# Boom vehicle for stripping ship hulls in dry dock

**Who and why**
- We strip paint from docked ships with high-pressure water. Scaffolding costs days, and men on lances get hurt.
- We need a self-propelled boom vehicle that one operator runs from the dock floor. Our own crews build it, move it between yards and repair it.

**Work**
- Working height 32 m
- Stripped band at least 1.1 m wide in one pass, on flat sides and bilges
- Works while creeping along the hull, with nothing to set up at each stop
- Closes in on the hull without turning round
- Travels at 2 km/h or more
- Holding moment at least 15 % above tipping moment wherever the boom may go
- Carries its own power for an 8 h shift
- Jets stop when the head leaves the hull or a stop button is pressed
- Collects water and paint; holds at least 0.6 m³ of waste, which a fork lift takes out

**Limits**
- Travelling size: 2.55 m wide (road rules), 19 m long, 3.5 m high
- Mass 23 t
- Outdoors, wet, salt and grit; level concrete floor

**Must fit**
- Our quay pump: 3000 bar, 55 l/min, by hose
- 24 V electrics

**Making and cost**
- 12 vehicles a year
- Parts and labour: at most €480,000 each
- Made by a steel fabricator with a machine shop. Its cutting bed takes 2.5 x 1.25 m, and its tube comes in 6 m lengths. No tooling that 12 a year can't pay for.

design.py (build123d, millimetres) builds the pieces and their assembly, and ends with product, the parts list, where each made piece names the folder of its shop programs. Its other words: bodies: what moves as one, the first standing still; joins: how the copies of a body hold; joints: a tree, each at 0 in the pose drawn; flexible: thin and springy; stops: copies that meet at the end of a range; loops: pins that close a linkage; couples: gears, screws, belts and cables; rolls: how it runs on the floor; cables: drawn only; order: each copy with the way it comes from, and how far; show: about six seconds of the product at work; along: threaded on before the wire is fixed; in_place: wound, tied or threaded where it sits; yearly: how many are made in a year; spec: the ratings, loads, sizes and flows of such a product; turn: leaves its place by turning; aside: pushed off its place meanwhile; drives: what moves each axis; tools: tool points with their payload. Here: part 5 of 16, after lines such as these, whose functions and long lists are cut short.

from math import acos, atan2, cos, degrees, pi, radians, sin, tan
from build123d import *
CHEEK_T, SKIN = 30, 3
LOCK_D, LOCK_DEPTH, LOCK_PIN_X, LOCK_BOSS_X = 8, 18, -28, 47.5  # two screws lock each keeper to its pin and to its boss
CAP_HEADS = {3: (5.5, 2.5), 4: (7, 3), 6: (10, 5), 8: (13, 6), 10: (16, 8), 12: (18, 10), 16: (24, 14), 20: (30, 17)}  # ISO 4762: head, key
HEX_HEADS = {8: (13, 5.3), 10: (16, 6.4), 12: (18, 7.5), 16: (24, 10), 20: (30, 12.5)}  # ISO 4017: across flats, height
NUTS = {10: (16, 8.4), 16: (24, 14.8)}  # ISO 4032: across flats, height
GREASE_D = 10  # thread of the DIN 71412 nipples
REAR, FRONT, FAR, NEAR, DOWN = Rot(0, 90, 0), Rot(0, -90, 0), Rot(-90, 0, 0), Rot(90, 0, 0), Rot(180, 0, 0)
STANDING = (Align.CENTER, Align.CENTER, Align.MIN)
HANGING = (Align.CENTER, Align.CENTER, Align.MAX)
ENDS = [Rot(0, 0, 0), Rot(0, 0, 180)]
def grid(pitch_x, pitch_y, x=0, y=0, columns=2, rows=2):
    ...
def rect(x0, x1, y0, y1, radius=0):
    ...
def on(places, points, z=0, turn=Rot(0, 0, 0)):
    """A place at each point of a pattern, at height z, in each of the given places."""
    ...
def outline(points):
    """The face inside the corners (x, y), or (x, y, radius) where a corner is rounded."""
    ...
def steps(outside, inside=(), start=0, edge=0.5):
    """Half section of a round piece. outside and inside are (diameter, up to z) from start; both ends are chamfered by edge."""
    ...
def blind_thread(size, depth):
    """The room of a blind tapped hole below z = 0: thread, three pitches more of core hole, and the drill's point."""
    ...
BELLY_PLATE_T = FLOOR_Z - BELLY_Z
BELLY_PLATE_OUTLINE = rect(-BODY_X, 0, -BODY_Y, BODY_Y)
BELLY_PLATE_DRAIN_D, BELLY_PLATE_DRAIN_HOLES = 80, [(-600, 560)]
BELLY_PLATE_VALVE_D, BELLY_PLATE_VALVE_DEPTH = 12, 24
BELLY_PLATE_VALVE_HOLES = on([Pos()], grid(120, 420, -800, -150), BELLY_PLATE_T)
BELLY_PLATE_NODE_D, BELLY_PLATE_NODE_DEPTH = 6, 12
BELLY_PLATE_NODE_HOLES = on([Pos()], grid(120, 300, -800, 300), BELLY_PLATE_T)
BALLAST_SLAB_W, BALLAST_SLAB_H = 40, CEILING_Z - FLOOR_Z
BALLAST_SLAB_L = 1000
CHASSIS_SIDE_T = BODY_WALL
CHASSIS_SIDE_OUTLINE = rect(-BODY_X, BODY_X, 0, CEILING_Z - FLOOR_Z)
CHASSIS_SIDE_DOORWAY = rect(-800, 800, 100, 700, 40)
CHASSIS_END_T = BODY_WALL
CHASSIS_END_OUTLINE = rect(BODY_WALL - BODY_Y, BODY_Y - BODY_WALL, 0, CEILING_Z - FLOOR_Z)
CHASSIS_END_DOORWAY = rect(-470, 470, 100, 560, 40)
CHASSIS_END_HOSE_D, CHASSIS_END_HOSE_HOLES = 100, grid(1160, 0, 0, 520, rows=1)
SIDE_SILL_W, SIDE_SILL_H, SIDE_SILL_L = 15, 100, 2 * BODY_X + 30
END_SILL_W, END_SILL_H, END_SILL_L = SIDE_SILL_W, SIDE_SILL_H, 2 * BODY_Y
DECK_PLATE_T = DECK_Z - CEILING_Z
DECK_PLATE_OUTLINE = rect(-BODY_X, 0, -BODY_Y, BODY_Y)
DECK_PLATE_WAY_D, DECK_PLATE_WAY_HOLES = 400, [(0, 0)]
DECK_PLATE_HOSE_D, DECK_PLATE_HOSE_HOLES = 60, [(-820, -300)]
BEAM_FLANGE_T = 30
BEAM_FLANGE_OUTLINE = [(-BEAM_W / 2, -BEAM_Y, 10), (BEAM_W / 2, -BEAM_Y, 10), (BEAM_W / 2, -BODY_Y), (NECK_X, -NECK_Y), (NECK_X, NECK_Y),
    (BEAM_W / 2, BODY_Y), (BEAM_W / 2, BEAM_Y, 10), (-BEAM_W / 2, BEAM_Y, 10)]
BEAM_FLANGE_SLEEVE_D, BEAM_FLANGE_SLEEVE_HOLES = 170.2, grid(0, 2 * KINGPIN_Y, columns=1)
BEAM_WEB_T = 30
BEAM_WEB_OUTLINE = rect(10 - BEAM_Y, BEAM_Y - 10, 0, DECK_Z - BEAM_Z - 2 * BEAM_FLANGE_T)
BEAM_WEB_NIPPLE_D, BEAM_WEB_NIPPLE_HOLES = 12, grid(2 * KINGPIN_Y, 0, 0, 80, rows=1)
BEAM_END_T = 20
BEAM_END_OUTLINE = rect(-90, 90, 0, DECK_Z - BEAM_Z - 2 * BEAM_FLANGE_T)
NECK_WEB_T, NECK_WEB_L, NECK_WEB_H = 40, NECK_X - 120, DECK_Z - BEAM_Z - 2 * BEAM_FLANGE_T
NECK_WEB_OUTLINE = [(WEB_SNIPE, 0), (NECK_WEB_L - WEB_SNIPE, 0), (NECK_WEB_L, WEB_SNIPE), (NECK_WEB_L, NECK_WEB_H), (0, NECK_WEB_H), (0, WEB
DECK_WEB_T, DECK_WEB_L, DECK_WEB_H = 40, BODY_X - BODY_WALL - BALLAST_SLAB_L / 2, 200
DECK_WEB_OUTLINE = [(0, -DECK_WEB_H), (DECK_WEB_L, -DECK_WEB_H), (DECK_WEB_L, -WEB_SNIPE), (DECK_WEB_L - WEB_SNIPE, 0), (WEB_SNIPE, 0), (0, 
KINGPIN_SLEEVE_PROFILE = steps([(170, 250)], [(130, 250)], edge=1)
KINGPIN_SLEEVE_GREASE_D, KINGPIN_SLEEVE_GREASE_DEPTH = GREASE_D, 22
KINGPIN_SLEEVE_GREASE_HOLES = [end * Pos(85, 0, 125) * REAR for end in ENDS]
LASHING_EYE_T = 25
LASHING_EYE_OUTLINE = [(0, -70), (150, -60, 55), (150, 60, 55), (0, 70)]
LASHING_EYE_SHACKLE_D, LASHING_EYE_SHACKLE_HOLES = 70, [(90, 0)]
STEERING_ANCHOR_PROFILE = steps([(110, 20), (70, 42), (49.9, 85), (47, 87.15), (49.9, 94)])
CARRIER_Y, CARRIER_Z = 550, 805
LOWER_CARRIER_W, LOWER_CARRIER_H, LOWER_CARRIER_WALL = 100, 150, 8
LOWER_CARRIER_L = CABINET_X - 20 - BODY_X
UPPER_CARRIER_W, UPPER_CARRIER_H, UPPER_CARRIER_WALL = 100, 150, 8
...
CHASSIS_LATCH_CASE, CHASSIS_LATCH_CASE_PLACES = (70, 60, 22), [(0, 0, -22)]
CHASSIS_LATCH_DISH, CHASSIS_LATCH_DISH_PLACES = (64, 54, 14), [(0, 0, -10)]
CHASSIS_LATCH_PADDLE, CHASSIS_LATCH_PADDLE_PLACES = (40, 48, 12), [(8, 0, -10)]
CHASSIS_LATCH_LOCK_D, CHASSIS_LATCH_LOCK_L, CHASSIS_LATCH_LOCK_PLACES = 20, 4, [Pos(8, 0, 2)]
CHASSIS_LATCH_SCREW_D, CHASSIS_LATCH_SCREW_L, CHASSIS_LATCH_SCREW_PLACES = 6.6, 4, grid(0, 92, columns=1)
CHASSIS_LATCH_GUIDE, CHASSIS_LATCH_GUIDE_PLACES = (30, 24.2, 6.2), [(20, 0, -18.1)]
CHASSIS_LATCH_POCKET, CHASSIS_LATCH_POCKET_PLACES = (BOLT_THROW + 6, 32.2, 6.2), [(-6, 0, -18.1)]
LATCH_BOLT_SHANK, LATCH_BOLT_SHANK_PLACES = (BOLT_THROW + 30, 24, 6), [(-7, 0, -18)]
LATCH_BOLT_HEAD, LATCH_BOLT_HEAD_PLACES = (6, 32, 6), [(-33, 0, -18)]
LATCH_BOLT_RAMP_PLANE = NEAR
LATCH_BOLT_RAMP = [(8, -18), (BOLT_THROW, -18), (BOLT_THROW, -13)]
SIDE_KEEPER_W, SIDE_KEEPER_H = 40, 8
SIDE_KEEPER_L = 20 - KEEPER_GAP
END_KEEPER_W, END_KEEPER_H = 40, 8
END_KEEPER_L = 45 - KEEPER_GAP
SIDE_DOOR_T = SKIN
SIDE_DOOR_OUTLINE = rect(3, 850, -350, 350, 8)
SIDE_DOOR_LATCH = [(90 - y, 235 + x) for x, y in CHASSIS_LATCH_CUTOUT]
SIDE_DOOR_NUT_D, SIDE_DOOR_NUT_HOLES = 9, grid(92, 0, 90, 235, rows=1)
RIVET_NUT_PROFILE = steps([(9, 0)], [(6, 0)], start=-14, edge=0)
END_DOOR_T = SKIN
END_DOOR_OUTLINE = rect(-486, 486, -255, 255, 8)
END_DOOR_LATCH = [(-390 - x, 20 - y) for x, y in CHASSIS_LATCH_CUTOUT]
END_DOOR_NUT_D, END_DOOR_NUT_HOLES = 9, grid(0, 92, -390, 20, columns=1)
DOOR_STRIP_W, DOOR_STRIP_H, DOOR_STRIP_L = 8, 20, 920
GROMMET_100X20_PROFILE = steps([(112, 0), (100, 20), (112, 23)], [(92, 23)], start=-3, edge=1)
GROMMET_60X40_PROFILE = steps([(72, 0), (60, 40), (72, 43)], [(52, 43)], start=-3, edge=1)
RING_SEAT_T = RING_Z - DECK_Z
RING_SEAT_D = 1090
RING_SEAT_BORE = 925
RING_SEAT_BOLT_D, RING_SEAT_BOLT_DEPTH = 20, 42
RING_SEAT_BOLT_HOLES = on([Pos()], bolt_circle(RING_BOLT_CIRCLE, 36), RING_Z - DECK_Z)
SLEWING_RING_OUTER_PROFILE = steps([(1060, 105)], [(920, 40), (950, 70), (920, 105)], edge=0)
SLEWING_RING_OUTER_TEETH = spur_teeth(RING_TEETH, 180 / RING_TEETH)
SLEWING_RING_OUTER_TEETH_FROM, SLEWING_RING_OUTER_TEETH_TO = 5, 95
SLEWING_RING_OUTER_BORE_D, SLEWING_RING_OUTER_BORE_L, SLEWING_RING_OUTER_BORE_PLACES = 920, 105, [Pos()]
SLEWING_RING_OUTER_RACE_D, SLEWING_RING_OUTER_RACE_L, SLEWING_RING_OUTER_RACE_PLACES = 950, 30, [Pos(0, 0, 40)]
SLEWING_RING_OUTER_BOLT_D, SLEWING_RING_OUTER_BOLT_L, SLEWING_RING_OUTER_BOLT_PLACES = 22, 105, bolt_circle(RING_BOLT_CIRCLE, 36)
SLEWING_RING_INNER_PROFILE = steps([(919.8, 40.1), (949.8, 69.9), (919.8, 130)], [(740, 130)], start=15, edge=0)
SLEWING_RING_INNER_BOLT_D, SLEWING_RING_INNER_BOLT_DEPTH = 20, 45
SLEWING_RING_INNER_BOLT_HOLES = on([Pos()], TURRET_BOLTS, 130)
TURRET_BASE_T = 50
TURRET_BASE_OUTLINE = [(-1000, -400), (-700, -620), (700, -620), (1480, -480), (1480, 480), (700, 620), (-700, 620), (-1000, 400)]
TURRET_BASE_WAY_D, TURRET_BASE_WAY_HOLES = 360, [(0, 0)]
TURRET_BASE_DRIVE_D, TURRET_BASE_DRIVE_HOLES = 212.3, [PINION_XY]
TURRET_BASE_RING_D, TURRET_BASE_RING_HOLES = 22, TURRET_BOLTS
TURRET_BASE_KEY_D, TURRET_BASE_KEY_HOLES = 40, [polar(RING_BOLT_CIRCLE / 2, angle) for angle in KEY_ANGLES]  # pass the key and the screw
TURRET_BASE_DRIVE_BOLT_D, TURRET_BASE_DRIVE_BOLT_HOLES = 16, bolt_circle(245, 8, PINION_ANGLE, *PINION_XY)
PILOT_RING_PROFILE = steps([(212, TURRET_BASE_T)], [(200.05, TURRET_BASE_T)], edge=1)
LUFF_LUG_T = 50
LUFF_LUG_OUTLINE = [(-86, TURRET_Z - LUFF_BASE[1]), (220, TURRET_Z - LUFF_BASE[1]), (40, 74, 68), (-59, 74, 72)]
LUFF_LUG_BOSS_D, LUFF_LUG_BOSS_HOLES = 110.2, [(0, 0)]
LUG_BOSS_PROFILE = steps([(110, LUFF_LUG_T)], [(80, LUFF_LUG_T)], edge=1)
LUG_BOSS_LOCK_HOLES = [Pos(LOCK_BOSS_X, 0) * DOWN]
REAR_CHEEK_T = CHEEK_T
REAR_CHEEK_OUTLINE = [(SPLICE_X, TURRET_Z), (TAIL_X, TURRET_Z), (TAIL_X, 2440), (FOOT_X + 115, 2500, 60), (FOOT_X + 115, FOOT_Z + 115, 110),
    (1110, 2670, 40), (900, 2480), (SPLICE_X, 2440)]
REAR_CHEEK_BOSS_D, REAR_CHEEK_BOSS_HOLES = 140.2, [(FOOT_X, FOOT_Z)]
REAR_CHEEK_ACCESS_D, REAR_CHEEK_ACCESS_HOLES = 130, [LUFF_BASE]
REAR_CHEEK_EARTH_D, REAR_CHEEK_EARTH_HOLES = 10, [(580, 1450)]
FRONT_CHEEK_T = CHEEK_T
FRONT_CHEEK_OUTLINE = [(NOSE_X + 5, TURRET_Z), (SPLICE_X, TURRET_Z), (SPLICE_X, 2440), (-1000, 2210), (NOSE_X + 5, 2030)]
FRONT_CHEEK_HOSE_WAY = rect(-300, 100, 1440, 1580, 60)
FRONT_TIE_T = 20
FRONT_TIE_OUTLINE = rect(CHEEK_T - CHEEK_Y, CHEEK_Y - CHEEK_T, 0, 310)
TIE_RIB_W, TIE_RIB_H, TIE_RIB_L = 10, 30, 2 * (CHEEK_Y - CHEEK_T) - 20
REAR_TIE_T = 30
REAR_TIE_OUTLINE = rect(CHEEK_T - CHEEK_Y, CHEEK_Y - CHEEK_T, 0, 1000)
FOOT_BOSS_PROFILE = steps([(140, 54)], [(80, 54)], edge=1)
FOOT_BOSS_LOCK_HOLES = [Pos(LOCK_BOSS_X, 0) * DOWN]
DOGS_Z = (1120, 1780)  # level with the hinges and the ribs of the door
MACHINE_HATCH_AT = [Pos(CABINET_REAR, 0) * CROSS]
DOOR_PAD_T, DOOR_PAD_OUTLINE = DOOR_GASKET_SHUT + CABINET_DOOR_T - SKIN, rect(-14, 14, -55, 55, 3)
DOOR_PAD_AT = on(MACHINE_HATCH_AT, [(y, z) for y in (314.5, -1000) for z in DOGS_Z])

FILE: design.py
DOGS = [*on(DOOR_PAD_AT[2:], [(0, 0)], DOOR_PAD_T), *on(MACHINE_HATCH_AT, [(1000, z) for z in DOGS_Z], 0, ENDS[1])]
DOG_POST_PROFILE = steps([(26, 6), (16, 46), (24, 54)])
DOOR_DOG_HUB_D, DOOR_DOG_HUB_L, DOOR_DOG_HUB_PLACES = 30, 40, [Pos(0, 0, 6)]
DOOR_DOG_NOSE, DOOR_DOG_NOSE_PLACES = (48, 26, 12), [(24, 0, 7)]
DOOR_DOG_GRIP, DOOR_DOG_GRIP_PLACES = (140, 20, 10), [(70, 0, 36)]

DOOR_DOG_WEDGE, DOOR_DOG_WEDGE_FROM, DOOR_DOG_WEDGE_TO = [(-13, 7), (-3, SKIN), (3, SKIN), (13, 7)], 28, 48
DOOR_DOG_BORE_D, DOOR_DOG_BORE_L, DOOR_DOG_BORE_PLACES = 16.1, 40, [Pos(0, 0, 6)]

# ---- Stop circuit
BUTTON_PLATE_T, BUTTON_PLATE_OUTLINE = 12, rect(-32, 32, -55, 55, 5)
BUTTON_PLATE_SCREW_D, BUTTON_PLATE_SCREW_HOLES = 6, grid(0, 90, columns=1)
BUTTON_PLATE_AT = on(MACHINE_HATCH_AT, grid(2024, 0, 0, 1450, rows=1))
STOP_BUTTON_FOOT, STOP_BUTTON_FOOT_PLACES = (64, 106, 4), [(0, 0, 0)]
STOP_BUTTON_CASE, STOP_BUTTON_CASE_PLACES = (64, 68, 50), [(0, 0, 0)]
STOP_BUTTON_PROFILE = steps([(34, 62), (20, 70), (42, 84)], start=48)
STOP_BUTTON_SCREW_D, STOP_BUTTON_SCREW_L, STOP_BUTTON_SCREW_PLACES = 6.6, 4, BUTTON_PLATE_SCREW_HOLES
STOP_BUTTON_AT = on(BUTTON_PLATE_AT, [(0, 0)], BUTTON_PLATE_T)
DUMP_SHELF_T, DUMP_SHELF_OUTLINE = 15, rect(-130, 130, -85, 85, 10)
DUMP_SHELF_BOLT_D, DUMP_SHELF_BOLT_HOLES = 12, grid(220, 130)
DUMP_SHELF_AT = [Pos(1750, -CARRIER_Y, 990 + UPPER_CARRIER_H / 2)]
DUMP_VALVE_FOOT, DUMP_VALVE_FOOT_PLACES = (250, 160, 10), [(0, 0, 0)]
DUMP_VALVE_BODY, DUMP_VALVE_BODY_PLACES = (100, 80, 100), [(0, 0, 10)]
DUMP_VALVE_ACTUATOR_D, DUMP_VALVE_ACTUATOR_L, DUMP_VALVE_ACTUATOR_PLACES = 80, 170, [Pos(-50, 0, 60) * FRONT]
DUMP_VALVE_BOLT_D, DUMP_VALVE_BOLT_L, DUMP_VALVE_BOLT_PLACES = 13.5, 10, DUMP_SHELF_BOLT_HOLES
DUMP_VALVE_AT = on(DUMP_SHELF_AT, [(0, 0)], DUMP_SHELF_T)


# ==== Pieces


def cap_screw(size, length):
    head, key = CAP_HEADS[size]
    with BuildPart() as part:
        Cylinder(size / 2, length, align=HANGING)
        Cylinder(head / 2, size, align=STANDING)
        with BuildSketch(Plane.XY.offset(size)):
            RegularPolygon(key / 2, 6, major_radius=False)
        extrude(amount=-0.55 * size, mode=Mode.SUBTRACT)
    return part.part


def hex_nut(size):
    flats, height = NUTS[size]
    with BuildPart() as part:
        with BuildSketch():
            RegularPolygon(flats / 2, 6, major_radius=False)
            Circle(size / 2, mode=Mode.SUBTRACT)
        extrude(amount=height)
    return part.part


def hex_screw(size, length):
    flats, height = HEX_HEADS[size]
    with BuildPart() as part:
        Cylinder(size / 2, length, align=HANGING)
        with BuildSketch():
            RegularPolygon(flats / 2, 6, major_radius=False)
        extrude(amount=height)
    return part.part


def make_belly_plate():
    """Half of the chassis floor."""
    with BuildPart() as part:
        with BuildSketch():
            add(outline(BELLY_PLATE_OUTLINE))
            with Locations(*BELLY_PLATE_DRAIN_HOLES):
                Circle(BELLY_PLATE_DRAIN_D / 2, mode=Mode.SUBTRACT)
        extrude(amount=BELLY_PLATE_T)
        with Locations(*BELLY_PLATE_VALVE_HOLES):
            add(blind_thread(BELLY_PLATE_VALVE_D, BELLY_PLATE_VALVE_DEPTH), mode=Mode.SUBTRACT)
        with Locations(*BELLY_PLATE_NODE_HOLES):
            add(blind_thread(BELLY_PLATE_NODE_D, BELLY_PLATE_NODE_DEPTH), mode=Mode.SUBTRACT)
    return part.part


def make_ballast_slab():
    """Stands between floor and deck, and carries the slewing ring."""
    with BuildPart() as part:
        with BuildSketch():
            Rectangle(BALLAST_SLAB_W, BALLAST_SLAB_H)
        extrude(amount=BALLAST_SLAB_L)
    return part.part


def make_chassis_side():
    with BuildPart() as part:
        with BuildSketch():
            add(outline(CHASSIS_SIDE_OUTLINE))
            add(outline(CHASSIS_SIDE_DOORWAY), mode=Mode.SUBTRACT)
        extrude(amount=CHASSIS_SIDE_T)
    return part.part


def make_chassis_end():
    with BuildPart() as part:
        with BuildSketch():
            add(outline(CHASSIS_END_OUTLINE))
            add(outline(CHASSIS_END_DOORWAY), mode=Mode.SUBTRACT)
            with Locations(*CHASSIS_END_HOSE_HOLES):
                Circle(CHASSIS_END_HOSE_D / 2, mode=Mode.SUBTRACT)
        extrude(amount=CHASSIS_END_T)
    return part.part


def make_side_sill():
    """Rubbing strip under the doors."""
    with BuildPart() as part:
        with BuildSketch():
            Rectangle(SIDE_SILL_W, SIDE_SILL_H)
        extrude(amount=SIDE_SILL_L)
    return part.part


def make_end_sill():
    with BuildPart() as part:
        with BuildSketch():
            Rectangle(END_SILL_W, END_SILL_H)
        extrude(amount=END_SILL_L)
    return part.part


def make_deck_plate():
    """Half of the deck, with half of the hose way."""
    with BuildPart() as part:
        with BuildSketch():
            add(outline(DECK_PLATE_OUTLINE))
            with Locations(*DECK_PLATE_WAY_HOLES):
                Circle(DECK_PLATE_WAY_D / 2, mode=Mode.SUBTRACT)
            with Locations(*DECK_PLATE_HOSE_HOLES):
                Circle(DECK_PLATE_HOSE_D / 2, mode=Mode.SUBTRACT)
        extrude(amount=DECK_PLATE_T)
    return part.part


def make_beam_flange():
    """Top or bottom of an axle beam."""
    with BuildPart() as part:
        with BuildSketch():
            add(outline(BEAM_FLANGE_OUTLINE))
            with Locations(*BEAM_FLANGE_SLEEVE_HOLES):
                Circle(BEAM_FLANGE_SLEEVE_D / 2, mode=Mode.SUBTRACT)
        extrude(amount=BEAM_FLANGE_T)
    return part.part


def make_beam_web():
    with BuildPart() as part:
        with BuildSketch():
            add(outline(BEAM_WEB_OUTLINE))
            with Locations(*BEAM_WEB_NIPPLE_HOLES):
                Circle(BEAM_WEB_NIPPLE_D / 2, mode=Mode.SUBTRACT)
        extrude(amount=BEAM_WEB_T)
    return part.part


def make_beam_end():
    with BuildPart() as part:
        with BuildSketch():
            add(outline(BEAM_END_OUTLINE))
        extrude(amount=BEAM_END_T)
    return part.part


def make_neck_web():
    with BuildPart() as part:
        with BuildSketch():
            add(outline(NECK_WEB_OUTLINE))
        extrude(amount=NECK_WEB_T)
    return part.part


def make_deck_web():
    with BuildPart() as part:
        with BuildSketch():
            add(outline(DECK_WEB_OUTLINE))
        extrude(amount=DECK_WEB_T)
    return part.part


def make_kingpin_sleeve():
    with BuildPart() as part:
        with BuildSketch(Plane.XZ):
            add(outline(KINGPIN_SLEEVE_PROFILE))
        revolve(axis=Axis.Z)
        with Locations(*KINGPIN_SLEEVE_GREASE_HOLES):
            Cylinder(KINGPIN_SLEEVE_GREASE_D / 2, KINGPIN_SLEEVE_GREASE_DEPTH, align=HANGING, mode=Mode.SUBTRACT)
    return part.part


def make_lashing_eye():
    with BuildPart() as part:
        with BuildSketch():
            add(outline(LASHING_EYE_OUTLINE))
            with Locations(*LASHING_EYE_SHACKLE_HOLES):
                Circle(LASHING_EYE_SHACKLE_D / 2, mode=Mode.SUBTRACT)
        extrude(amount=LASHING_EYE_T)
    return part.part


def make_steering_anchor():
    """Post for the eye of a steering cylinder, with a DIN 471 groove."""
    with BuildPart() as part:
        with BuildSketch(Plane.XZ):
            add(outline(STEERING_ANCHOR_PROFILE))
        revolve(axis=Axis.Z)
    return part.part


def make_lower_carrier():
    """Carries the recovery cabinet."""
    with BuildPart() as part:
        with BuildSketch():
            RectangleRounded(LOWER_CARRIER_W, LOWER_CARRIER_H, 2 * LOWER_CARRIER_WALL)
            RectangleRounded(LOWER_CARRIER_W - 2 * LOWER_CARRIER_WALL, LOWER_CARRIER_H - 2 * LOWER_CARRIER_WALL, LOWER_CARRIER_WALL, mode=Mode.SUBTRACT)
        extrude(amount=LOWER_CARRIER_L)
    return part.part


def make_upper_carrier():
    with BuildPart() as part:
        with BuildSketch():
            RectangleRounded(UPPER_CARRIER_W, UPPER_CARRIER_H, 2 * UPPER_CARRIER_WALL)
            RectangleRounded(UPPER_CARRIER_W - 2 * UPPER_CARRIER_WALL, UPPER_CARRIER_H - 2 * UPPER_CARRIER_WALL, UPPER_CARRIER_WALL, mode=Mode.SUBTRACT)
        extrude(amount=UPPER_CARRIER_L)
    return part.part


def make_carrier_plate():
    with BuildPart() as part:
        with BuildSketch():
            add(outline(CARRIER_PLATE_OUTLINE))
            with Locations(*CARRIER_PLATE_BOLT_HOLES):
                Circle(CARRIER_PLATE_BOLT_D / 2, mode=Mode.SUBTRACT)
        extrude(amount=CARRIER_PLATE_T)
    return part.part


def make_kingpin_bush():
    """Flanged bush; its bore closes to size as it is pressed in."""
    with BuildPart() as part:
        with BuildSketch(Plane.XZ):
            add(outline(KINGPIN_BUSH_PROFILE))
        revolve(axis=Axis.Z)
    return part.part


def make_knuckle_plate():
    with BuildPart() as part:
        with BuildSketch():
            add(outline(KNUCKLE_PLATE_OUTLINE))
            with Locations(*KNUCKLE_PLATE_SPIGOT_HOLES):
                Circle(KNUCKLE_PLATE_SPIGOT_D / 2, mode=Mode.SUBTRACT)
        extrude(amount=KNUCKLE_PLATE_T)
    return part.part


def make_upright():
    """Carries the hub drive, inboard of the tyre. Welded right through to the knuckle plate: 135 MPa with 120 kN on the wheel."""
    with BuildPart() as part:
        with BuildSketch():
            add(outline(UPRIGHT_OUTLINE))
            with Locations(*UPRIGHT_MOTOR_HOLES):
                Circle(UPRIGHT_MOTOR_D / 2, mode=Mode.SUBTRACT)
            with Locations(*UPRIGHT_BOLT_HOLES):
                Circle(UPRIGHT_BOLT_D / 2, mode=Mode.SUBTRACT)
        extrude(amount=UPRIGHT_T)
    return part.part


def make_hub_ring():
    """Turned seat of the wheel drive's 200 pilot, which carries the wheel load; stitch welded and ground flush."""
    with BuildPart() as part:
        with BuildSketch(Plane.XZ):
            add(outline(HUB_RING_PROFILE))
        revolve(axis=Axis.Z)
    return part.part


def make_knuckle_rib():
    with BuildPart() as part:
        with BuildSketch():
            add(outline(KNUCKLE_RIB_OUTLINE))
        extrude(amount=KNUCKLE_RIB_T)
    return part.part


def make_kingpin():
    """Journal, and a hexagon for the lever: 53 MPa on its flats at 9 kN m."""
    with BuildPart() as part:
        with BuildSketch(Plane.XZ):
            add(outline(KINGPIN_PROFILE))
        revolve(axis=Axis.Z)
        with Locations(*KINGPIN_BOLT_HOLES):
            add(blind_thread(KINGPIN_BOLT_D, KINGPIN_BOLT_DEPTH), mode=Mode.SUBTRACT)
        with BuildSketch(Plane.XY.offset(KINGPIN_SEAT_FROM)):
            Circle(KINGPIN_SEAT_FLATS)
            RegularPolygon(KINGPIN_SEAT_FLATS / 2, 6, major_radius=False, mode=Mode.SUBTRACT)
        extrude(amount=KINGPIN_SEAT_TO - KINGPIN_SEAT_FROM, mode=Mode.SUBTRACT)
    return part.part


def make_kingpin_collar():
    """Braces the kingpin and bears the weight on the lower bush; welded at its foot only."""
    with BuildPart() as part:
        with BuildSketch(Plane.XZ):
            add(outline(KINGPIN_COLLAR_PROFILE))
        revolve(axis=Axis.Z)
    return part.part


def make_lever_hub():
    """The post above each wheel, broached for the hexagon of the kingpin."""
    with BuildPart() as part:
        with BuildSketch(Plane.XZ):
            add(outline(LEVER_HUB_PROFILE))
        revolve(axis=Axis.Z)
        with BuildSketch():
            RegularPolygon(LEVER_HUB_SEAT_FLATS / 2, 6, major_radius=False)
        extrude(amount=LEVER_HUB_SEAT_L, mode=Mode.SUBTRACT)
    return part.part


def make_steering_lever():
    """The inboard eye takes the track rod, the outboard one the cylinder; one shape serves both sides."""
    with BuildPart() as part:
        with BuildSketch():
            add(outline(STEERING_LEVER_OUTLINE))
            with Locations(*STEERING_LEVER_HUB_HOLES):
                Circle(STEERING_LEVER_HUB_D / 2, mode=Mode.SUBTRACT)
            with Locations(*STEERING_LEVER_BOSS_HOLES):
                Circle(STEERING_LEVER_BOSS_D / 2, mode=Mode.SUBTRACT)
        extrude(amount=STEERING_LEVER_T)
        with Locations(*STEERING_LEVER_LOCK_HOLES):
            add(blind_thread(LOCK_D, LOCK_DEPTH), mode=Mode.SUBTRACT)
    return part.part


def make_lever_boss():
    """From quenched and tempered bar, as the pin of the track rod bears on its edge; it is preheated for welding."""
    with BuildPart() as part:
        with BuildSketch(Plane.XZ):
            add(outline(LEVER_BOSS_PROFILE))
        revolve(axis=Axis.Z)
    return part.part


def make_clevis_boss():
    """Upper eye of the steering clevis; bored in line with the jaw boss after welding."""
    with BuildPart() as part:
        with BuildSketch(Plane.XZ):
            add(outline(CLEVIS_BOSS_PROFILE))
        revolve(axis=Axis.Z)
    return part.part


def make_jaw_boss():
    """Lower eye of the steering clevis."""
    with BuildPart() as part:
        with BuildSketch(Plane.XZ):
            add(outline(JAW_BOSS_PROFILE))
        revolve(axis=Axis.Z)
    return part.part


def make_lever_jaw():
    """Lower cheek of the steering clevis, welded right through to the hub."""
    with BuildPart() as part:
        with BuildSketch():
            add(outline(LEVER_JAW_OUTLINE))
            with Locations(*LEVER_JAW_HUB_HOLES):
                Circle(LEVER_JAW_HUB_D / 2, mode=Mode.SUBTRACT)
            with Locations(*LEVER_JAW_BOSS_HOLES):
                Circle(LEVER_JAW_BOSS_D / 2, mode=Mode.SUBTRACT)
        extrude(amount=LEVER_JAW_T)
    return part.part


def make_steering_keeper():
    with BuildPart() as part:
        with BuildSketch():
            add(outline(STEERING_KEEPER_OUTLINE))
            with Locations(*STEERING_KEEPER_SCREW_HOLES):
                Circle(STEERING_KEEPER_SCREW_D / 2, mode=Mode.SUBTRACT)
        extrude(amount=STEERING_KEEPER_T)
    return part.part


def make_kingpin_cap():
    with BuildPart() as part:
        with BuildSketch():
            Circle(KINGPIN_CAP_D / 2)
            Circle(KINGPIN_CAP_BORE / 2, mode=Mode.SUBTRACT)
        extrude(amount=KINGPIN_CAP_T)
    return part.part


def make_track_rod():
    with BuildPart() as part:
        with BuildSketch():
            Circle(TRACK_ROD_OD / 2)
            Circle(TRACK_ROD_OD / 2 - TRACK_ROD_WALL, mode=Mode.SUBTRACT)
        extrude(amount=TRACK_ROD_L)
    return part.part


def make_rod_end():
    with BuildPart() as part:
        with Locations(*ROD_END_EYE_PLACES):
            Cylinder(ROD_END_EYE_D / 2, ROD_END_EYE_L, align=STANDING)
        with Locations(*ROD_END_SHANK_PLACES):
            Box(*ROD_END_SHANK, align=STANDING)
        with Locations(*ROD_END_PIN_PLACES):
            Cylinder(ROD_END_PIN_D / 2, ROD_END_PIN_L, align=STANDING, mode=Mode.SUBTRACT)
        with Locations(*ROD_END_GREASE_HOLES):
            Cylinder(GREASE_D / 2, EYE_GREASE_DEPTH, align=HANGING, mode=Mode.SUBTRACT)
    return part.part


def make_steering_barrel():
    """Barrel with eye, gland and valve block."""
    with BuildPart() as part:
        with BuildSketch(Plane.XZ):
            add(outline(STEERING_BARREL_PROFILE))
        revolve(axis=Axis.Z)
        with Locations(*STEERING_BARREL_EYE_PLACES):
            Cylinder(STEERING_BARREL_EYE_D / 2, STEERING_BARREL_EYE_L, align=STANDING)
        with Locations(*STEERING_BARREL_NECK_PLACES):
            Box(*STEERING_BARREL_NECK, align=STANDING)
        with Locations(*STEERING_BARREL_VALVE_PLACES):
            Box(*STEERING_BARREL_VALVE, align=STANDING)
        with Locations(*STEERING_BARREL_PIN_PLACES):
            Cylinder(STEERING_BARREL_PIN_D / 2, STEERING_BARREL_PIN_L, align=STANDING, mode=Mode.SUBTRACT)
        with Locations(*STEERING_BARREL_GREASE_HOLES):
            Cylinder(GREASE_D / 2, EYE_GREASE_DEPTH, align=HANGING, mode=Mode.SUBTRACT)
    return part.part


def make_steering_rod():
    """Chromed rod with its piston and eye."""
    with BuildPart() as part:
        with BuildSketch(Plane.XZ):
            add(outline(STEERING_ROD_PROFILE))
        revolve(axis=Axis.Z)
        with Locations(*STEERING_ROD_EYE_PLACES):
            Cylinder(STEERING_ROD_EYE_D / 2, STEERING_ROD_EYE_L, align=STANDING)
        with Locations(*STEERING_ROD_NECK_PLACES):
            Box(*STEERING_ROD_NECK, align=STANDING)
        with Locations(*STEERING_ROD_PIN_PLACES):
            Cylinder(STEERING_ROD_PIN_D / 2, STEERING_ROD_PIN_L, align=STANDING, mode=Mode.SUBTRACT)
        with Locations(*STEERING_ROD_GREASE_HOLES):
            Cylinder(GREASE_D / 2, EYE_GREASE_DEPTH, align=HANGING, mode=Mode.SUBTRACT)
    return part.part


def make_circlip_50():
    with BuildPart() as part:
        with BuildSketch():
            Circle(CIRCLIP_50_D / 2)
            Circle(CIRCLIP_50_BORE / 2, mode=Mode.SUBTRACT)
            add(outline(CIRCLIP_50_GAP), mode=Mode.SUBTRACT)
        extrude(amount=CIRCLIP_50_T)
    return part.part


def make_steering_pin():
    """In double shear. Its keeper locks it to the lever, so that only the greased bush of the rod turns on it."""
    with BuildPart() as part:
        with BuildSketch(Plane.XZ):
            add(outline(STEERING_PIN_PROFILE))
        revolve(axis=Axis.Z)
        with Locations(*STEERING_PIN_LOCK_HOLES):
            add(blind_thread(LOCK_D, LOCK_DEPTH), mode=Mode.SUBTRACT)
    return part.part


def make_track_pin():
    """Headed pin with a DIN 471 groove."""
    with BuildPart() as part:
        with BuildSketch(Plane.XZ):
            add(outline(TRACK_PIN_PROFILE))
        revolve(axis=Axis.Z)
    return part.part


def make_hub_drive_case():
    with BuildPart() as part:
        with BuildSketch(Plane.XZ):
            add(outline(HUB_DRIVE_CASE_PROFILE))
        revolve(axis=Axis.Z)
        with Locations(*HUB_DRIVE_CASE_BOLT_HOLES):
            Cylinder(HUB_DRIVE_CASE_BOLT_D / 2, HUB_DRIVE_CASE_BOLT_DEPTH, align=HANGING, mode=Mode.SUBTRACT)
    return part.part


def make_hub_drive_output():
    with BuildPart() as part:
        with BuildSketch(Plane.XZ):
            add(outline(HUB_DRIVE_OUTPUT_PROFILE))
        revolve(axis=Axis.Z)
        with Locations(*HUB_DRIVE_OUTPUT_BOLT_HOLES):
            Cylinder(HUB_DRIVE_OUTPUT_BOLT_D / 2, HUB_DRIVE_OUTPUT_BOLT_DEPTH, align=HANGING, mode=Mode.SUBTRACT)
        with Locations(*HUB_DRIVE_OUTPUT_COVER_SCREW_PLACES):
            Cylinder(HUB_DRIVE_OUTPUT_COVER_SCREW_D / 2, HUB_DRIVE_OUTPUT_COVER_SCREW_L, align=STANDING)
    return part.part


def make_wheel_rim():
    """Left as drawn tube: the tread is vulcanised onto it, then ground true to the bore of the disc."""
    with BuildPart() as part:
        with BuildSketch():
            Circle(WHEEL_RIM_OD / 2)
            Circle(WHEEL_RIM_OD / 2 - WHEEL_RIM_WALL, mode=Mode.SUBTRACT)
        extrude(amount=WHEEL_RIM_L)
    return part.part


def make_wheel_disc():
    """Its edge is dressed to the measured bore of the rim."""
    with BuildPart() as part:
        with BuildSketch():
            Circle(WHEEL_DISC_D / 2)
            Circle(WHEEL_DISC_BORE / 2, mode=Mode.SUBTRACT)
            with Locations(*WHEEL_DISC_BOLT_HOLES):
                Circle(WHEEL_DISC_BOLT_D / 2, mode=Mode.SUBTRACT)
        extrude(amount=WHEEL_DISC_T)
    return part.part


def make_tyre():
    with BuildPart() as part:
        with BuildSketch(Plane.XZ):
            add(outline(TYRE_PROFILE))
        revolve(axis=Axis.Z)
    return part.part


def make_valve_block():
    with BuildPart() as part:
        with Locations(*VALVE_BLOCK_FOOT_PLACES):
            Box(*VALVE_BLOCK_FOOT, align=STANDING)
        with Locations(*VALVE_BLOCK_BODY_PLACES):
            Box(*VALVE_BLOCK_BODY, align=STANDING)
        with Locations(*VALVE_BLOCK_COIL_PLACES):
            Cylinder(VALVE_BLOCK_COIL_D / 2, VALVE_BLOCK_COIL_L, align=STANDING)
        with Locations(*VALVE_BLOCK_BOLT_PLACES):
            Cylinder(VALVE_BLOCK_BOLT_D / 2, VALVE_BLOCK_BOLT_L, align=STANDING, mode=Mode.SUBTRACT)
    return part.part


def make_node_box():
    """IP66: the rubber inserts of its glands close on the cables."""
    with BuildPart() as part:
        with BuildSketch(Plane.XY.offset(NODE_BOX_SHELL_FROM)):
            add(outline(NODE_BOX_SHELL))
        extrude(amount=NODE_BOX_SHELL_TO - NODE_BOX_SHELL_FROM)
        with Locations(*NODE_BOX_FOOT_PLACES):
            Box(*NODE_BOX_FOOT, align=STANDING)
        with BuildSketch(Plane.XY.offset(NODE_BOX_ROOM_FROM)):
            add(outline(NODE_BOX_ROOM))
        extrude(amount=NODE_BOX_ROOM_TO - NODE_BOX_ROOM_FROM, mode=Mode.SUBTRACT)
        with Locations(*NODE_BOX_PILLAR_PLACES):
            Cylinder(NODE_BOX_PILLAR_D / 2, NODE_BOX_PILLAR_L, align=STANDING)
        with Locations(*NODE_BOX_BOSS_PLACES):
            Cylinder(NODE_BOX_BOSS_D / 2, NODE_BOX_BOSS_L, align=STANDING)
        with Locations(*NODE_BOX_LID_HOLES):
            add(blind_thread(NODE_BOX_LID_D, NODE_BOX_LID_DEPTH), mode=Mode.SUBTRACT)
        with Locations(*NODE_BOX_BOARD_HOLES):
            add(blind_thread(NODE_BOX_BOARD_D, NODE_BOX_BOARD_DEPTH), mode=Mode.SUBTRACT)
        with Locations(*NODE_BOX_BOLT_PLACES):
            Cylinder(NODE_BOX_BOLT_D / 2, NODE_BOX_BOLT_L, align=STANDING, mode=Mode.SUBTRACT)
        with Locations(*NODE_BOX_GLAND_PLACES):
            Cylinder(NODE_BOX_GLAND_D / 2, NODE_BOX_GLAND_L, align=STANDING)
        with Locations(*NODE_BOX_CABLE_PLACES):
            Cylinder(NODE_BOX_CABLE_D / 2, NODE_BOX_CABLE_L, align=STANDING, mode=Mode.SUBTRACT)
        with Locations(*NODE_BOX_LEAD_PLACES):
            Cylinder(NODE_BOX_LEAD_D / 2, NODE_BOX_LEAD_L, align=STANDING, mode=Mode.SUBTRACT)
    return part.part


def make_driver_board():
    """CAN node with eight valve outputs."""
    with BuildPart() as part:
        with BuildSketch():
            add(outline(DRIVER_BOARD_OUTLINE))
            with Locations(*DRIVER_BOARD_SCREW_HOLES):
                Circle(DRIVER_BOARD_SCREW_D / 2, mode=Mode.SUBTRACT)
        extrude(amount=DRIVER_BOARD_T)
    return part.part

def make_node_lid():
    with BuildPart() as part:
        with BuildSketch():
            add(outline(NODE_LID_OUTLINE))
            with Locations(*NODE_LID_SCREW_HOLES):
                Circle(NODE_LID_SCREW_D / 2, mode=Mode.SUBTRACT)
        extrude(amount=NODE_LID_T)
        with BuildSketch():
            add(outline(NODE_GASKET_OUTLINE))
            add(outline(NODE_GASKET_OPENING), mode=Mode.SUBTRACT)
        extrude(amount=NODE_GASKET_GROOVE, mode=Mode.SUBTRACT)
    return part.part


def make_node_gasket():
    """Comes in the groove of the lid."""
    with BuildPart() as part:
        with BuildSketch():
            add(outline(NODE_GASKET_OUTLINE))
            add(outline(NODE_GASKET_OPENING), mode=Mode.SUBTRACT)
        extrude(amount=NODE_GASKET_T)
    return part.part


def make_hinge_post():
    """The fixed half; the door lies toward -x."""
    with BuildPart() as part:
        with Locations(*HINGE_POST_WEB_PLACES):
            Box(*HINGE_POST_WEB, align=STANDING)
        with Locations(*HINGE_POST_KNUCKLE_PLACES):
            Cylinder(HINGE_POST_KNUCKLE_D / 2, HINGE_POST_KNUCKLE_L, align=STANDING)
        with Locations(*HINGE_POST_PIN_PLACES):
            Cylinder(HINGE_POST_PIN_D / 2, HINGE_POST_PIN_L, align=STANDING)
        with Locations(*HINGE_POST_STOP_PLACES):
            Box(*HINGE_POST_STOP, align=STANDING)
    return part.part


def make_chassis_hinge_leaf():
    with BuildPart() as part:
        with Locations(*CHASSIS_HINGE_LEAF_LEAF_PLACES):
            Box(*CHASSIS_HINGE_LEAF_LEAF, align=STANDING)
        with Locations(*CHASSIS_HINGE_LEAF_WEB_PLACES):
            Box(*CHASSIS_HINGE_LEAF_WEB, align=STANDING)
        with Locations(*CHASSIS_HINGE_LEAF_KNUCKLE_PLACES):
            Cylinder(CHASSIS_HINGE_LEAF_KNUCKLE_D / 2, CHASSIS_HINGE_LEAF_KNUCKLE_L, align=STANDING)
        with Locations(*CHASSIS_HINGE_LEAF_LUG_PLACES):
            Box(*CHASSIS_HINGE_LEAF_LUG, align=STANDING)
        with Locations(*CHASSIS_HINGE_LEAF_PIN_PLACES):
            Cylinder(CHASSIS_HINGE_LEAF_PIN_D / 2, CHASSIS_HINGE_LEAF_PIN_L, align=STANDING, mode=Mode.SUBTRACT)
    return part.part


def make_housing_hinge_leaf():
    with BuildPart() as part:
        with Locations(*HOUSING_HINGE_LEAF_LEAF_PLACES):
            Box(*HOUSING_HINGE_LEAF_LEAF, align=STANDING)
        with Locations(*HOUSING_HINGE_LEAF_WEB_PLACES):
            Box(*HOUSING_HINGE_LEAF_WEB, align=STANDING)
        with Locations(*HOUSING_HINGE_LEAF_KNUCKLE_PLACES):
            Cylinder(HOUSING_HINGE_LEAF_KNUCKLE_D / 2, HOUSING_HINGE_LEAF_KNUCKLE_L, align=STANDING)
        with Locations(*HOUSING_HINGE_LEAF_LUG_PLACES):
            Box(*HOUSING_HINGE_LEAF_LUG, align=STANDING)
        with Locations(*HOUSING_HINGE_LEAF_PIN_PLACES):
            Cylinder(HOUSING_HINGE_LEAF_PIN_D / 2, HOUSING_HINGE_LEAF_PIN_L, align=STANDING, mode=Mode.SUBTRACT)
    return part.part


def make_paddle_latch():
    with BuildPart() as part:
        with BuildSketch(Plane.XY.offset(PADDLE_LATCH_FLANGE_FROM)):
            add(outline(PADDLE_LATCH_FLANGE))
        extrude(amount=PADDLE_LATCH_FLANGE_TO - PADDLE_LATCH_FLANGE_FROM)
        with Locations(*PADDLE_LATCH_CASE_PLACES):
            Box(*PADDLE_LATCH_CASE, align=STANDING)
        with Locations(*PADDLE_LATCH_DISH_PLACES):
            Box(*PADDLE_LATCH_DISH, align=STANDING, mode=Mode.SUBTRACT)
        with Locations(*PADDLE_LATCH_PADDLE_PLACES):
            Box(*PADDLE_LATCH_PADDLE, align=STANDING)
        with Locations(*PADDLE_LATCH_LOCK_PLACES):
            Cylinder(PADDLE_LATCH_LOCK_D / 2, PADDLE_LATCH_LOCK_L, align=STANDING)
        with Locations(*PADDLE_LATCH_SCREW_PLACES):
            Cylinder(PADDLE_LATCH_SCREW_D / 2, PADDLE_LATCH_SCREW_L, align=STANDING, mode=Mode.SUBTRACT)
        with Locations(*PADDLE_LATCH_GUIDE_PLACES):
            Box(*PADDLE_LATCH_GUIDE, align=STANDING, mode=Mode.SUBTRACT)
        with Locations(*PADDLE_LATCH_POCKET_PLACES):
            Box(*PADDLE_LATCH_POCKET, align=STANDING, mode=Mode.SUBTRACT)
    return part.part


def make_chassis_latch():
    with BuildPart() as part:
        with BuildSketch(Plane.XY.offset(CHASSIS_LATCH_FLANGE_FROM)):
            add(outline(CHASSIS_LATCH_FLANGE))
        extrude(amount=CHASSIS_LATCH_FLANGE_TO - CHASSIS_LATCH_FLANGE_FROM)
        with Locations(*CHASSIS_LATCH_CASE_PLACES):
            Box(*CHASSIS_LATCH_CASE, align=STANDING)
        with Locations(*CHASSIS_LATCH_DISH_PLACES):
            Box(*CHASSIS_LATCH_DISH, align=STANDING, mode=Mode.SUBTRACT)
        with Locations(*CHASSIS_LATCH_PADDLE_PLACES):
            Box(*CHASSIS_LATCH_PADDLE, align=STANDING)
        with Locations(*CHASSIS_LATCH_LOCK_PLACES):
            Cylinder(CHASSIS_LATCH_LOCK_D / 2, CHASSIS_LATCH_LOCK_L, align=STANDING)
        with Locations(*CHASSIS_LATCH_SCREW_PLACES):
            Cylinder(CHASSIS_LATCH_SCREW_D / 2, CHASSIS_LATCH_SCREW_L, align=STANDING, mode=Mode.SUBTRACT)
        with Locations(*CHASSIS_LATCH_GUIDE_PLACES):
            Box(*CHASSIS_LATCH_GUIDE, align=STANDING, mode=Mode.SUBTRACT)
        with Locations(*CHASSIS_LATCH_POCKET_PLACES):
            Box(*CHASSIS_LATCH_POCKET, align=STANDING, mode=Mode.SUBTRACT)
    return part.part


def make_latch_bolt():
    with BuildPart() as part:
        with Locations(*LATCH_BOLT_SHANK_PLACES):
            Box(*LATCH_BOLT_SHANK, align=STANDING)
        with Locations(*LATCH_BOLT_HEAD_PLACES):
            Box(*LATCH_BOLT_HEAD, align=STANDING)
        with BuildSketch(Plane(LATCH_BOLT_RAMP_PLANE)):
            add(outline(LATCH_BOLT_RAMP))
        extrude(amount=12, both=True, mode=Mode.SUBTRACT)
    return part.part


def make_side_keeper():
    """The door shuts on it, and the bolt springs in behind."""
    with BuildPart() as part:
        with BuildSketch():
            Rectangle(SIDE_KEEPER_W, SIDE_KEEPER_H)
        extrude(amount=SIDE_KEEPER_L)
    return part.part


def make_end_keeper():
    """The door shuts on it, and the bolt springs in behind."""
    with BuildPart() as part:
        with BuildSketch():
            Rectangle(END_KEEPER_W, END_KEEPER_H)
        extrude(amount=END_KEEPER_L)
    return part.part


def make_side_door():
    with BuildPart() as part:
        with BuildSketch():
            add(outline(SIDE_DOOR_OUTLINE))
            add(outline(SIDE_DOOR_LATCH), mode=Mode.SUBTRACT)
            with Locations(*SIDE_DOOR_NUT_HOLES):
                Circle(SIDE_DOOR_NUT_D / 2, mode=Mode.SUBTRACT)
        extrude(amount=SIDE_DOOR_T)
    return part.part


def make_rivet_nut():
    with BuildPart() as part:
        with BuildSketch(Plane.XZ):
            add(outline(RIVET_NUT_PROFILE))
        revolve(axis=Axis.Z)
    return part.part


def make_end_door():
    with BuildPart() as part:
        with BuildSketch():
            add(outline(END_DOOR_OUTLINE))
            add(outline(END_DOOR_LATCH), mode=Mode.SUBTRACT)
            with Locations(*END_DOOR_NUT_HOLES):
                Circle(END_DOOR_NUT_D / 2, mode=Mode.SUBTRACT)
        extrude(amount=END_DOOR_T)
    return part.part


def make_door_strip():
    """Stiffens the lower edge of an end door."""
    with BuildPart() as part:
        with BuildSketch():
            Rectangle(DOOR_STRIP_W, DOOR_STRIP_H)
        extrude(amount=DOOR_STRIP_L)
    return part.part


def make_grommet_100x20():
    with BuildPart() as part:
        with BuildSketch(Plane.XZ):
            add(outline(GROMMET_100X20_PROFILE))
        revolve(axis=Axis.Z)
    return part.part


def make_grommet_60x40():
    with BuildPart() as part:
        with BuildSketch(Plane.XZ):
            add(outline(GROMMET_60X40_PROFILE))
        revolve(axis=Axis.Z)
    return part.part


def make_ring_seat():
    # Its face is levelled with casting resin as the ring is set; the resin is not drawn
    with BuildPart() as part:
        with BuildSketch():
            Circle(RING_SEAT_D / 2)
            Circle(RING_SEAT_BORE / 2, mode=Mode.SUBTRACT)
        extrude(amount=RING_SEAT_T)
        with Locations(*RING_SEAT_BOLT_HOLES):
            add(blind_thread(RING_SEAT_BOLT_D, RING_SEAT_BOLT_DEPTH), mode=Mode.SUBTRACT)
    return part.part


def make_slewing_ring_outer():
    with BuildPart() as part:
        with BuildSketch(Plane.XZ):
            add(outline(SLEWING_RING_OUTER_PROFILE))
        revolve(axis=Axis.Z)
        with BuildSketch(Plane.XY.offset(SLEWING_RING_OUTER_TEETH_FROM)):
            add(outline(SLEWING_RING_OUTER_TEETH))
        extrude(amount=SLEWING_RING_OUTER_TEETH_TO - SLEWING_RING_OUTER_TEETH_FROM)
        with Locations(*SLEWING_RING_OUTER_BORE_PLACES):
            Cylinder(SLEWING_RING_OUTER_BORE_D / 2, SLEWING_RING_OUTER_BORE_L, align=STANDING, mode=Mode.SUBTRACT)
        with Locations(*SLEWING_RING_OUTER_RACE_PLACES):
            Cylinder(SLEWING_RING_OUTER_RACE_D / 2, SLEWING_RING_OUTER_RACE_L, align=STANDING, mode=Mode.SUBTRACT)
        with Locations(*SLEWING_RING_OUTER_BOLT_PLACES):
            Cylinder(SLEWING_RING_OUTER_BOLT_D / 2, SLEWING_RING_OUTER_BOLT_L, align=STANDING, mode=Mode.SUBTRACT)
    return part.part


def make_slewing_ring_inner():
    with BuildPart() as part:
        with BuildSketch(Plane.XZ):
            add(outline(SLEWING_RING_INNER_PROFILE))
        revolve(axis=Axis.Z)
        with Locations(*SLEWING_RING_INNER_BOLT_HOLES):
            add(blind_thread(SLEWING_RING_INNER_BOLT_D, SLEWING_RING_INNER_BOLT_DEPTH), mode=Mode.SUBTRACT)
    return part.part


def make_turret_base():
    with BuildPart() as part:
        with BuildSketch():
            add(outline(TURRET_BASE_OUTLINE))
            with Locations(*TURRET_BASE_WAY_HOLES):
                Circle(TURRET_BASE_WAY_D / 2, mode=Mode.SUBTRACT)
            with Locations(*TURRET_BASE_DRIVE_HOLES):
                Circle(TURRET_BASE_DRIVE_D / 2, mode=Mode.SUBTRACT)
            with Locations(*TURRET_BASE_RING_HOLES):
                Circle(TURRET_BASE_RING_D / 2, mode=Mode.SUBTRACT)
            with Locations(*TURRET_BASE_DRIVE_BOLT_HOLES):
                Circle(TURRET_BASE_DRIVE_BOLT_D / 2, mode=Mode.SUBTRACT)
            with Locations(*TURRET_BASE_KEY_HOLES):
                Circle(TURRET_BASE_KEY_D / 2, mode=Mode.SUBTRACT)
        extrude(amount=TURRET_BASE_T)
    return part.part


def make_pilot_ring():
    """Turned seat of the slew drive's 200 pilot, bedded in epoxy in the cut hole. The backlash is set by shifting the turret on its screws."""
    with BuildPart() as part:
        with BuildSketch(Plane.XZ):
            add(outline(PILOT_RING_PROFILE))
        revolve(axis=Axis.Z)
    return part.part


def make_luff_lug():
    with BuildPart() as part:
        with BuildSketch():
            add(outline(LUFF_LUG_OUTLINE))
            with Locations(*LUFF_LUG_BOSS_HOLES):
                Circle(LUFF_LUG_BOSS_D / 2, mode=Mode.SUBTRACT)
        extrude(amount=LUFF_LUG_T)
    return part.part


def make_lug_boss():
    """Set to width on a jig bar, welded in with its bore 1 under and dressed flush inside, then bored in line with its twin."""
    with BuildPart() as part:
        with BuildSketch(Plane.XZ):
            add(outline(LUG_BOSS_PROFILE))
        revolve(axis=Axis.Z)
        with Locations(*LUG_BOSS_LOCK_HOLES):
            add(blind_thread(LOCK_D, LOCK_DEPTH), mode=Mode.SUBTRACT)
    return part.part


def make_rear_cheek():
    with BuildPart() as part:
        with BuildSketch():
            add(outline(REAR_CHEEK_OUTLINE))
            with Locations(*REAR_CHEEK_BOSS_HOLES):
                Circle(REAR_CHEEK_BOSS_D / 2, mode=Mode.SUBTRACT)
            with Locations(*REAR_CHEEK_ACCESS_HOLES):
                Circle(REAR_CHEEK_ACCESS_D / 2, mode=Mode.SUBTRACT)
            with Locations(*REAR_CHEEK_EARTH_HOLES):
                Circle(REAR_CHEEK_EARTH_D / 2, mode=Mode.SUBTRACT)
        extrude(amount=REAR_CHEEK_T)
    return part.part


def make_front_cheek():
    with BuildPart() as part:
        with BuildSketch():
            add(outline(FRONT_CHEEK_OUTLINE))
            add(outline(FRONT_CHEEK_HOSE_WAY), mode=Mode.SUBTRACT)
        extrude(amount=FRONT_CHEEK_T)
    return part.part


def make_front_tie():
    with BuildPart() as part:
        with BuildSketch():
            add(outline(FRONT_TIE_OUTLINE))
        extrude(amount=FRONT_TIE_T)
    return part.part


def make_tie_rib():
    with BuildPart() as part:
        with BuildSketch():
            Rectangle(TIE_RIB_W, TIE_RIB_H)
        extrude(amount=TIE_RIB_L)
    return part.part


def make_rear_tie():
    with BuildPart() as part:
        with BuildSketch():
            add(outline(REAR_TIE_OUTLINE))
        extrude(amount=REAR_TIE_T)
    return part.part


def make_foot_boss():
    """Set to width on a jig bar, welded in with its bore 1 under, then bored in line with its twin."""
    with BuildPart() as part:
        with BuildSketch(Plane.XZ):
            add(outline(FOOT_BOSS_PROFILE))
        revolve(axis=Axis.Z)
        with Locations(*FOOT_BOSS_LOCK_HOLES):
            add(blind_thread(LOCK_D, LOCK_DEPTH), mode=Mode.SUBTRACT)
    return part.part
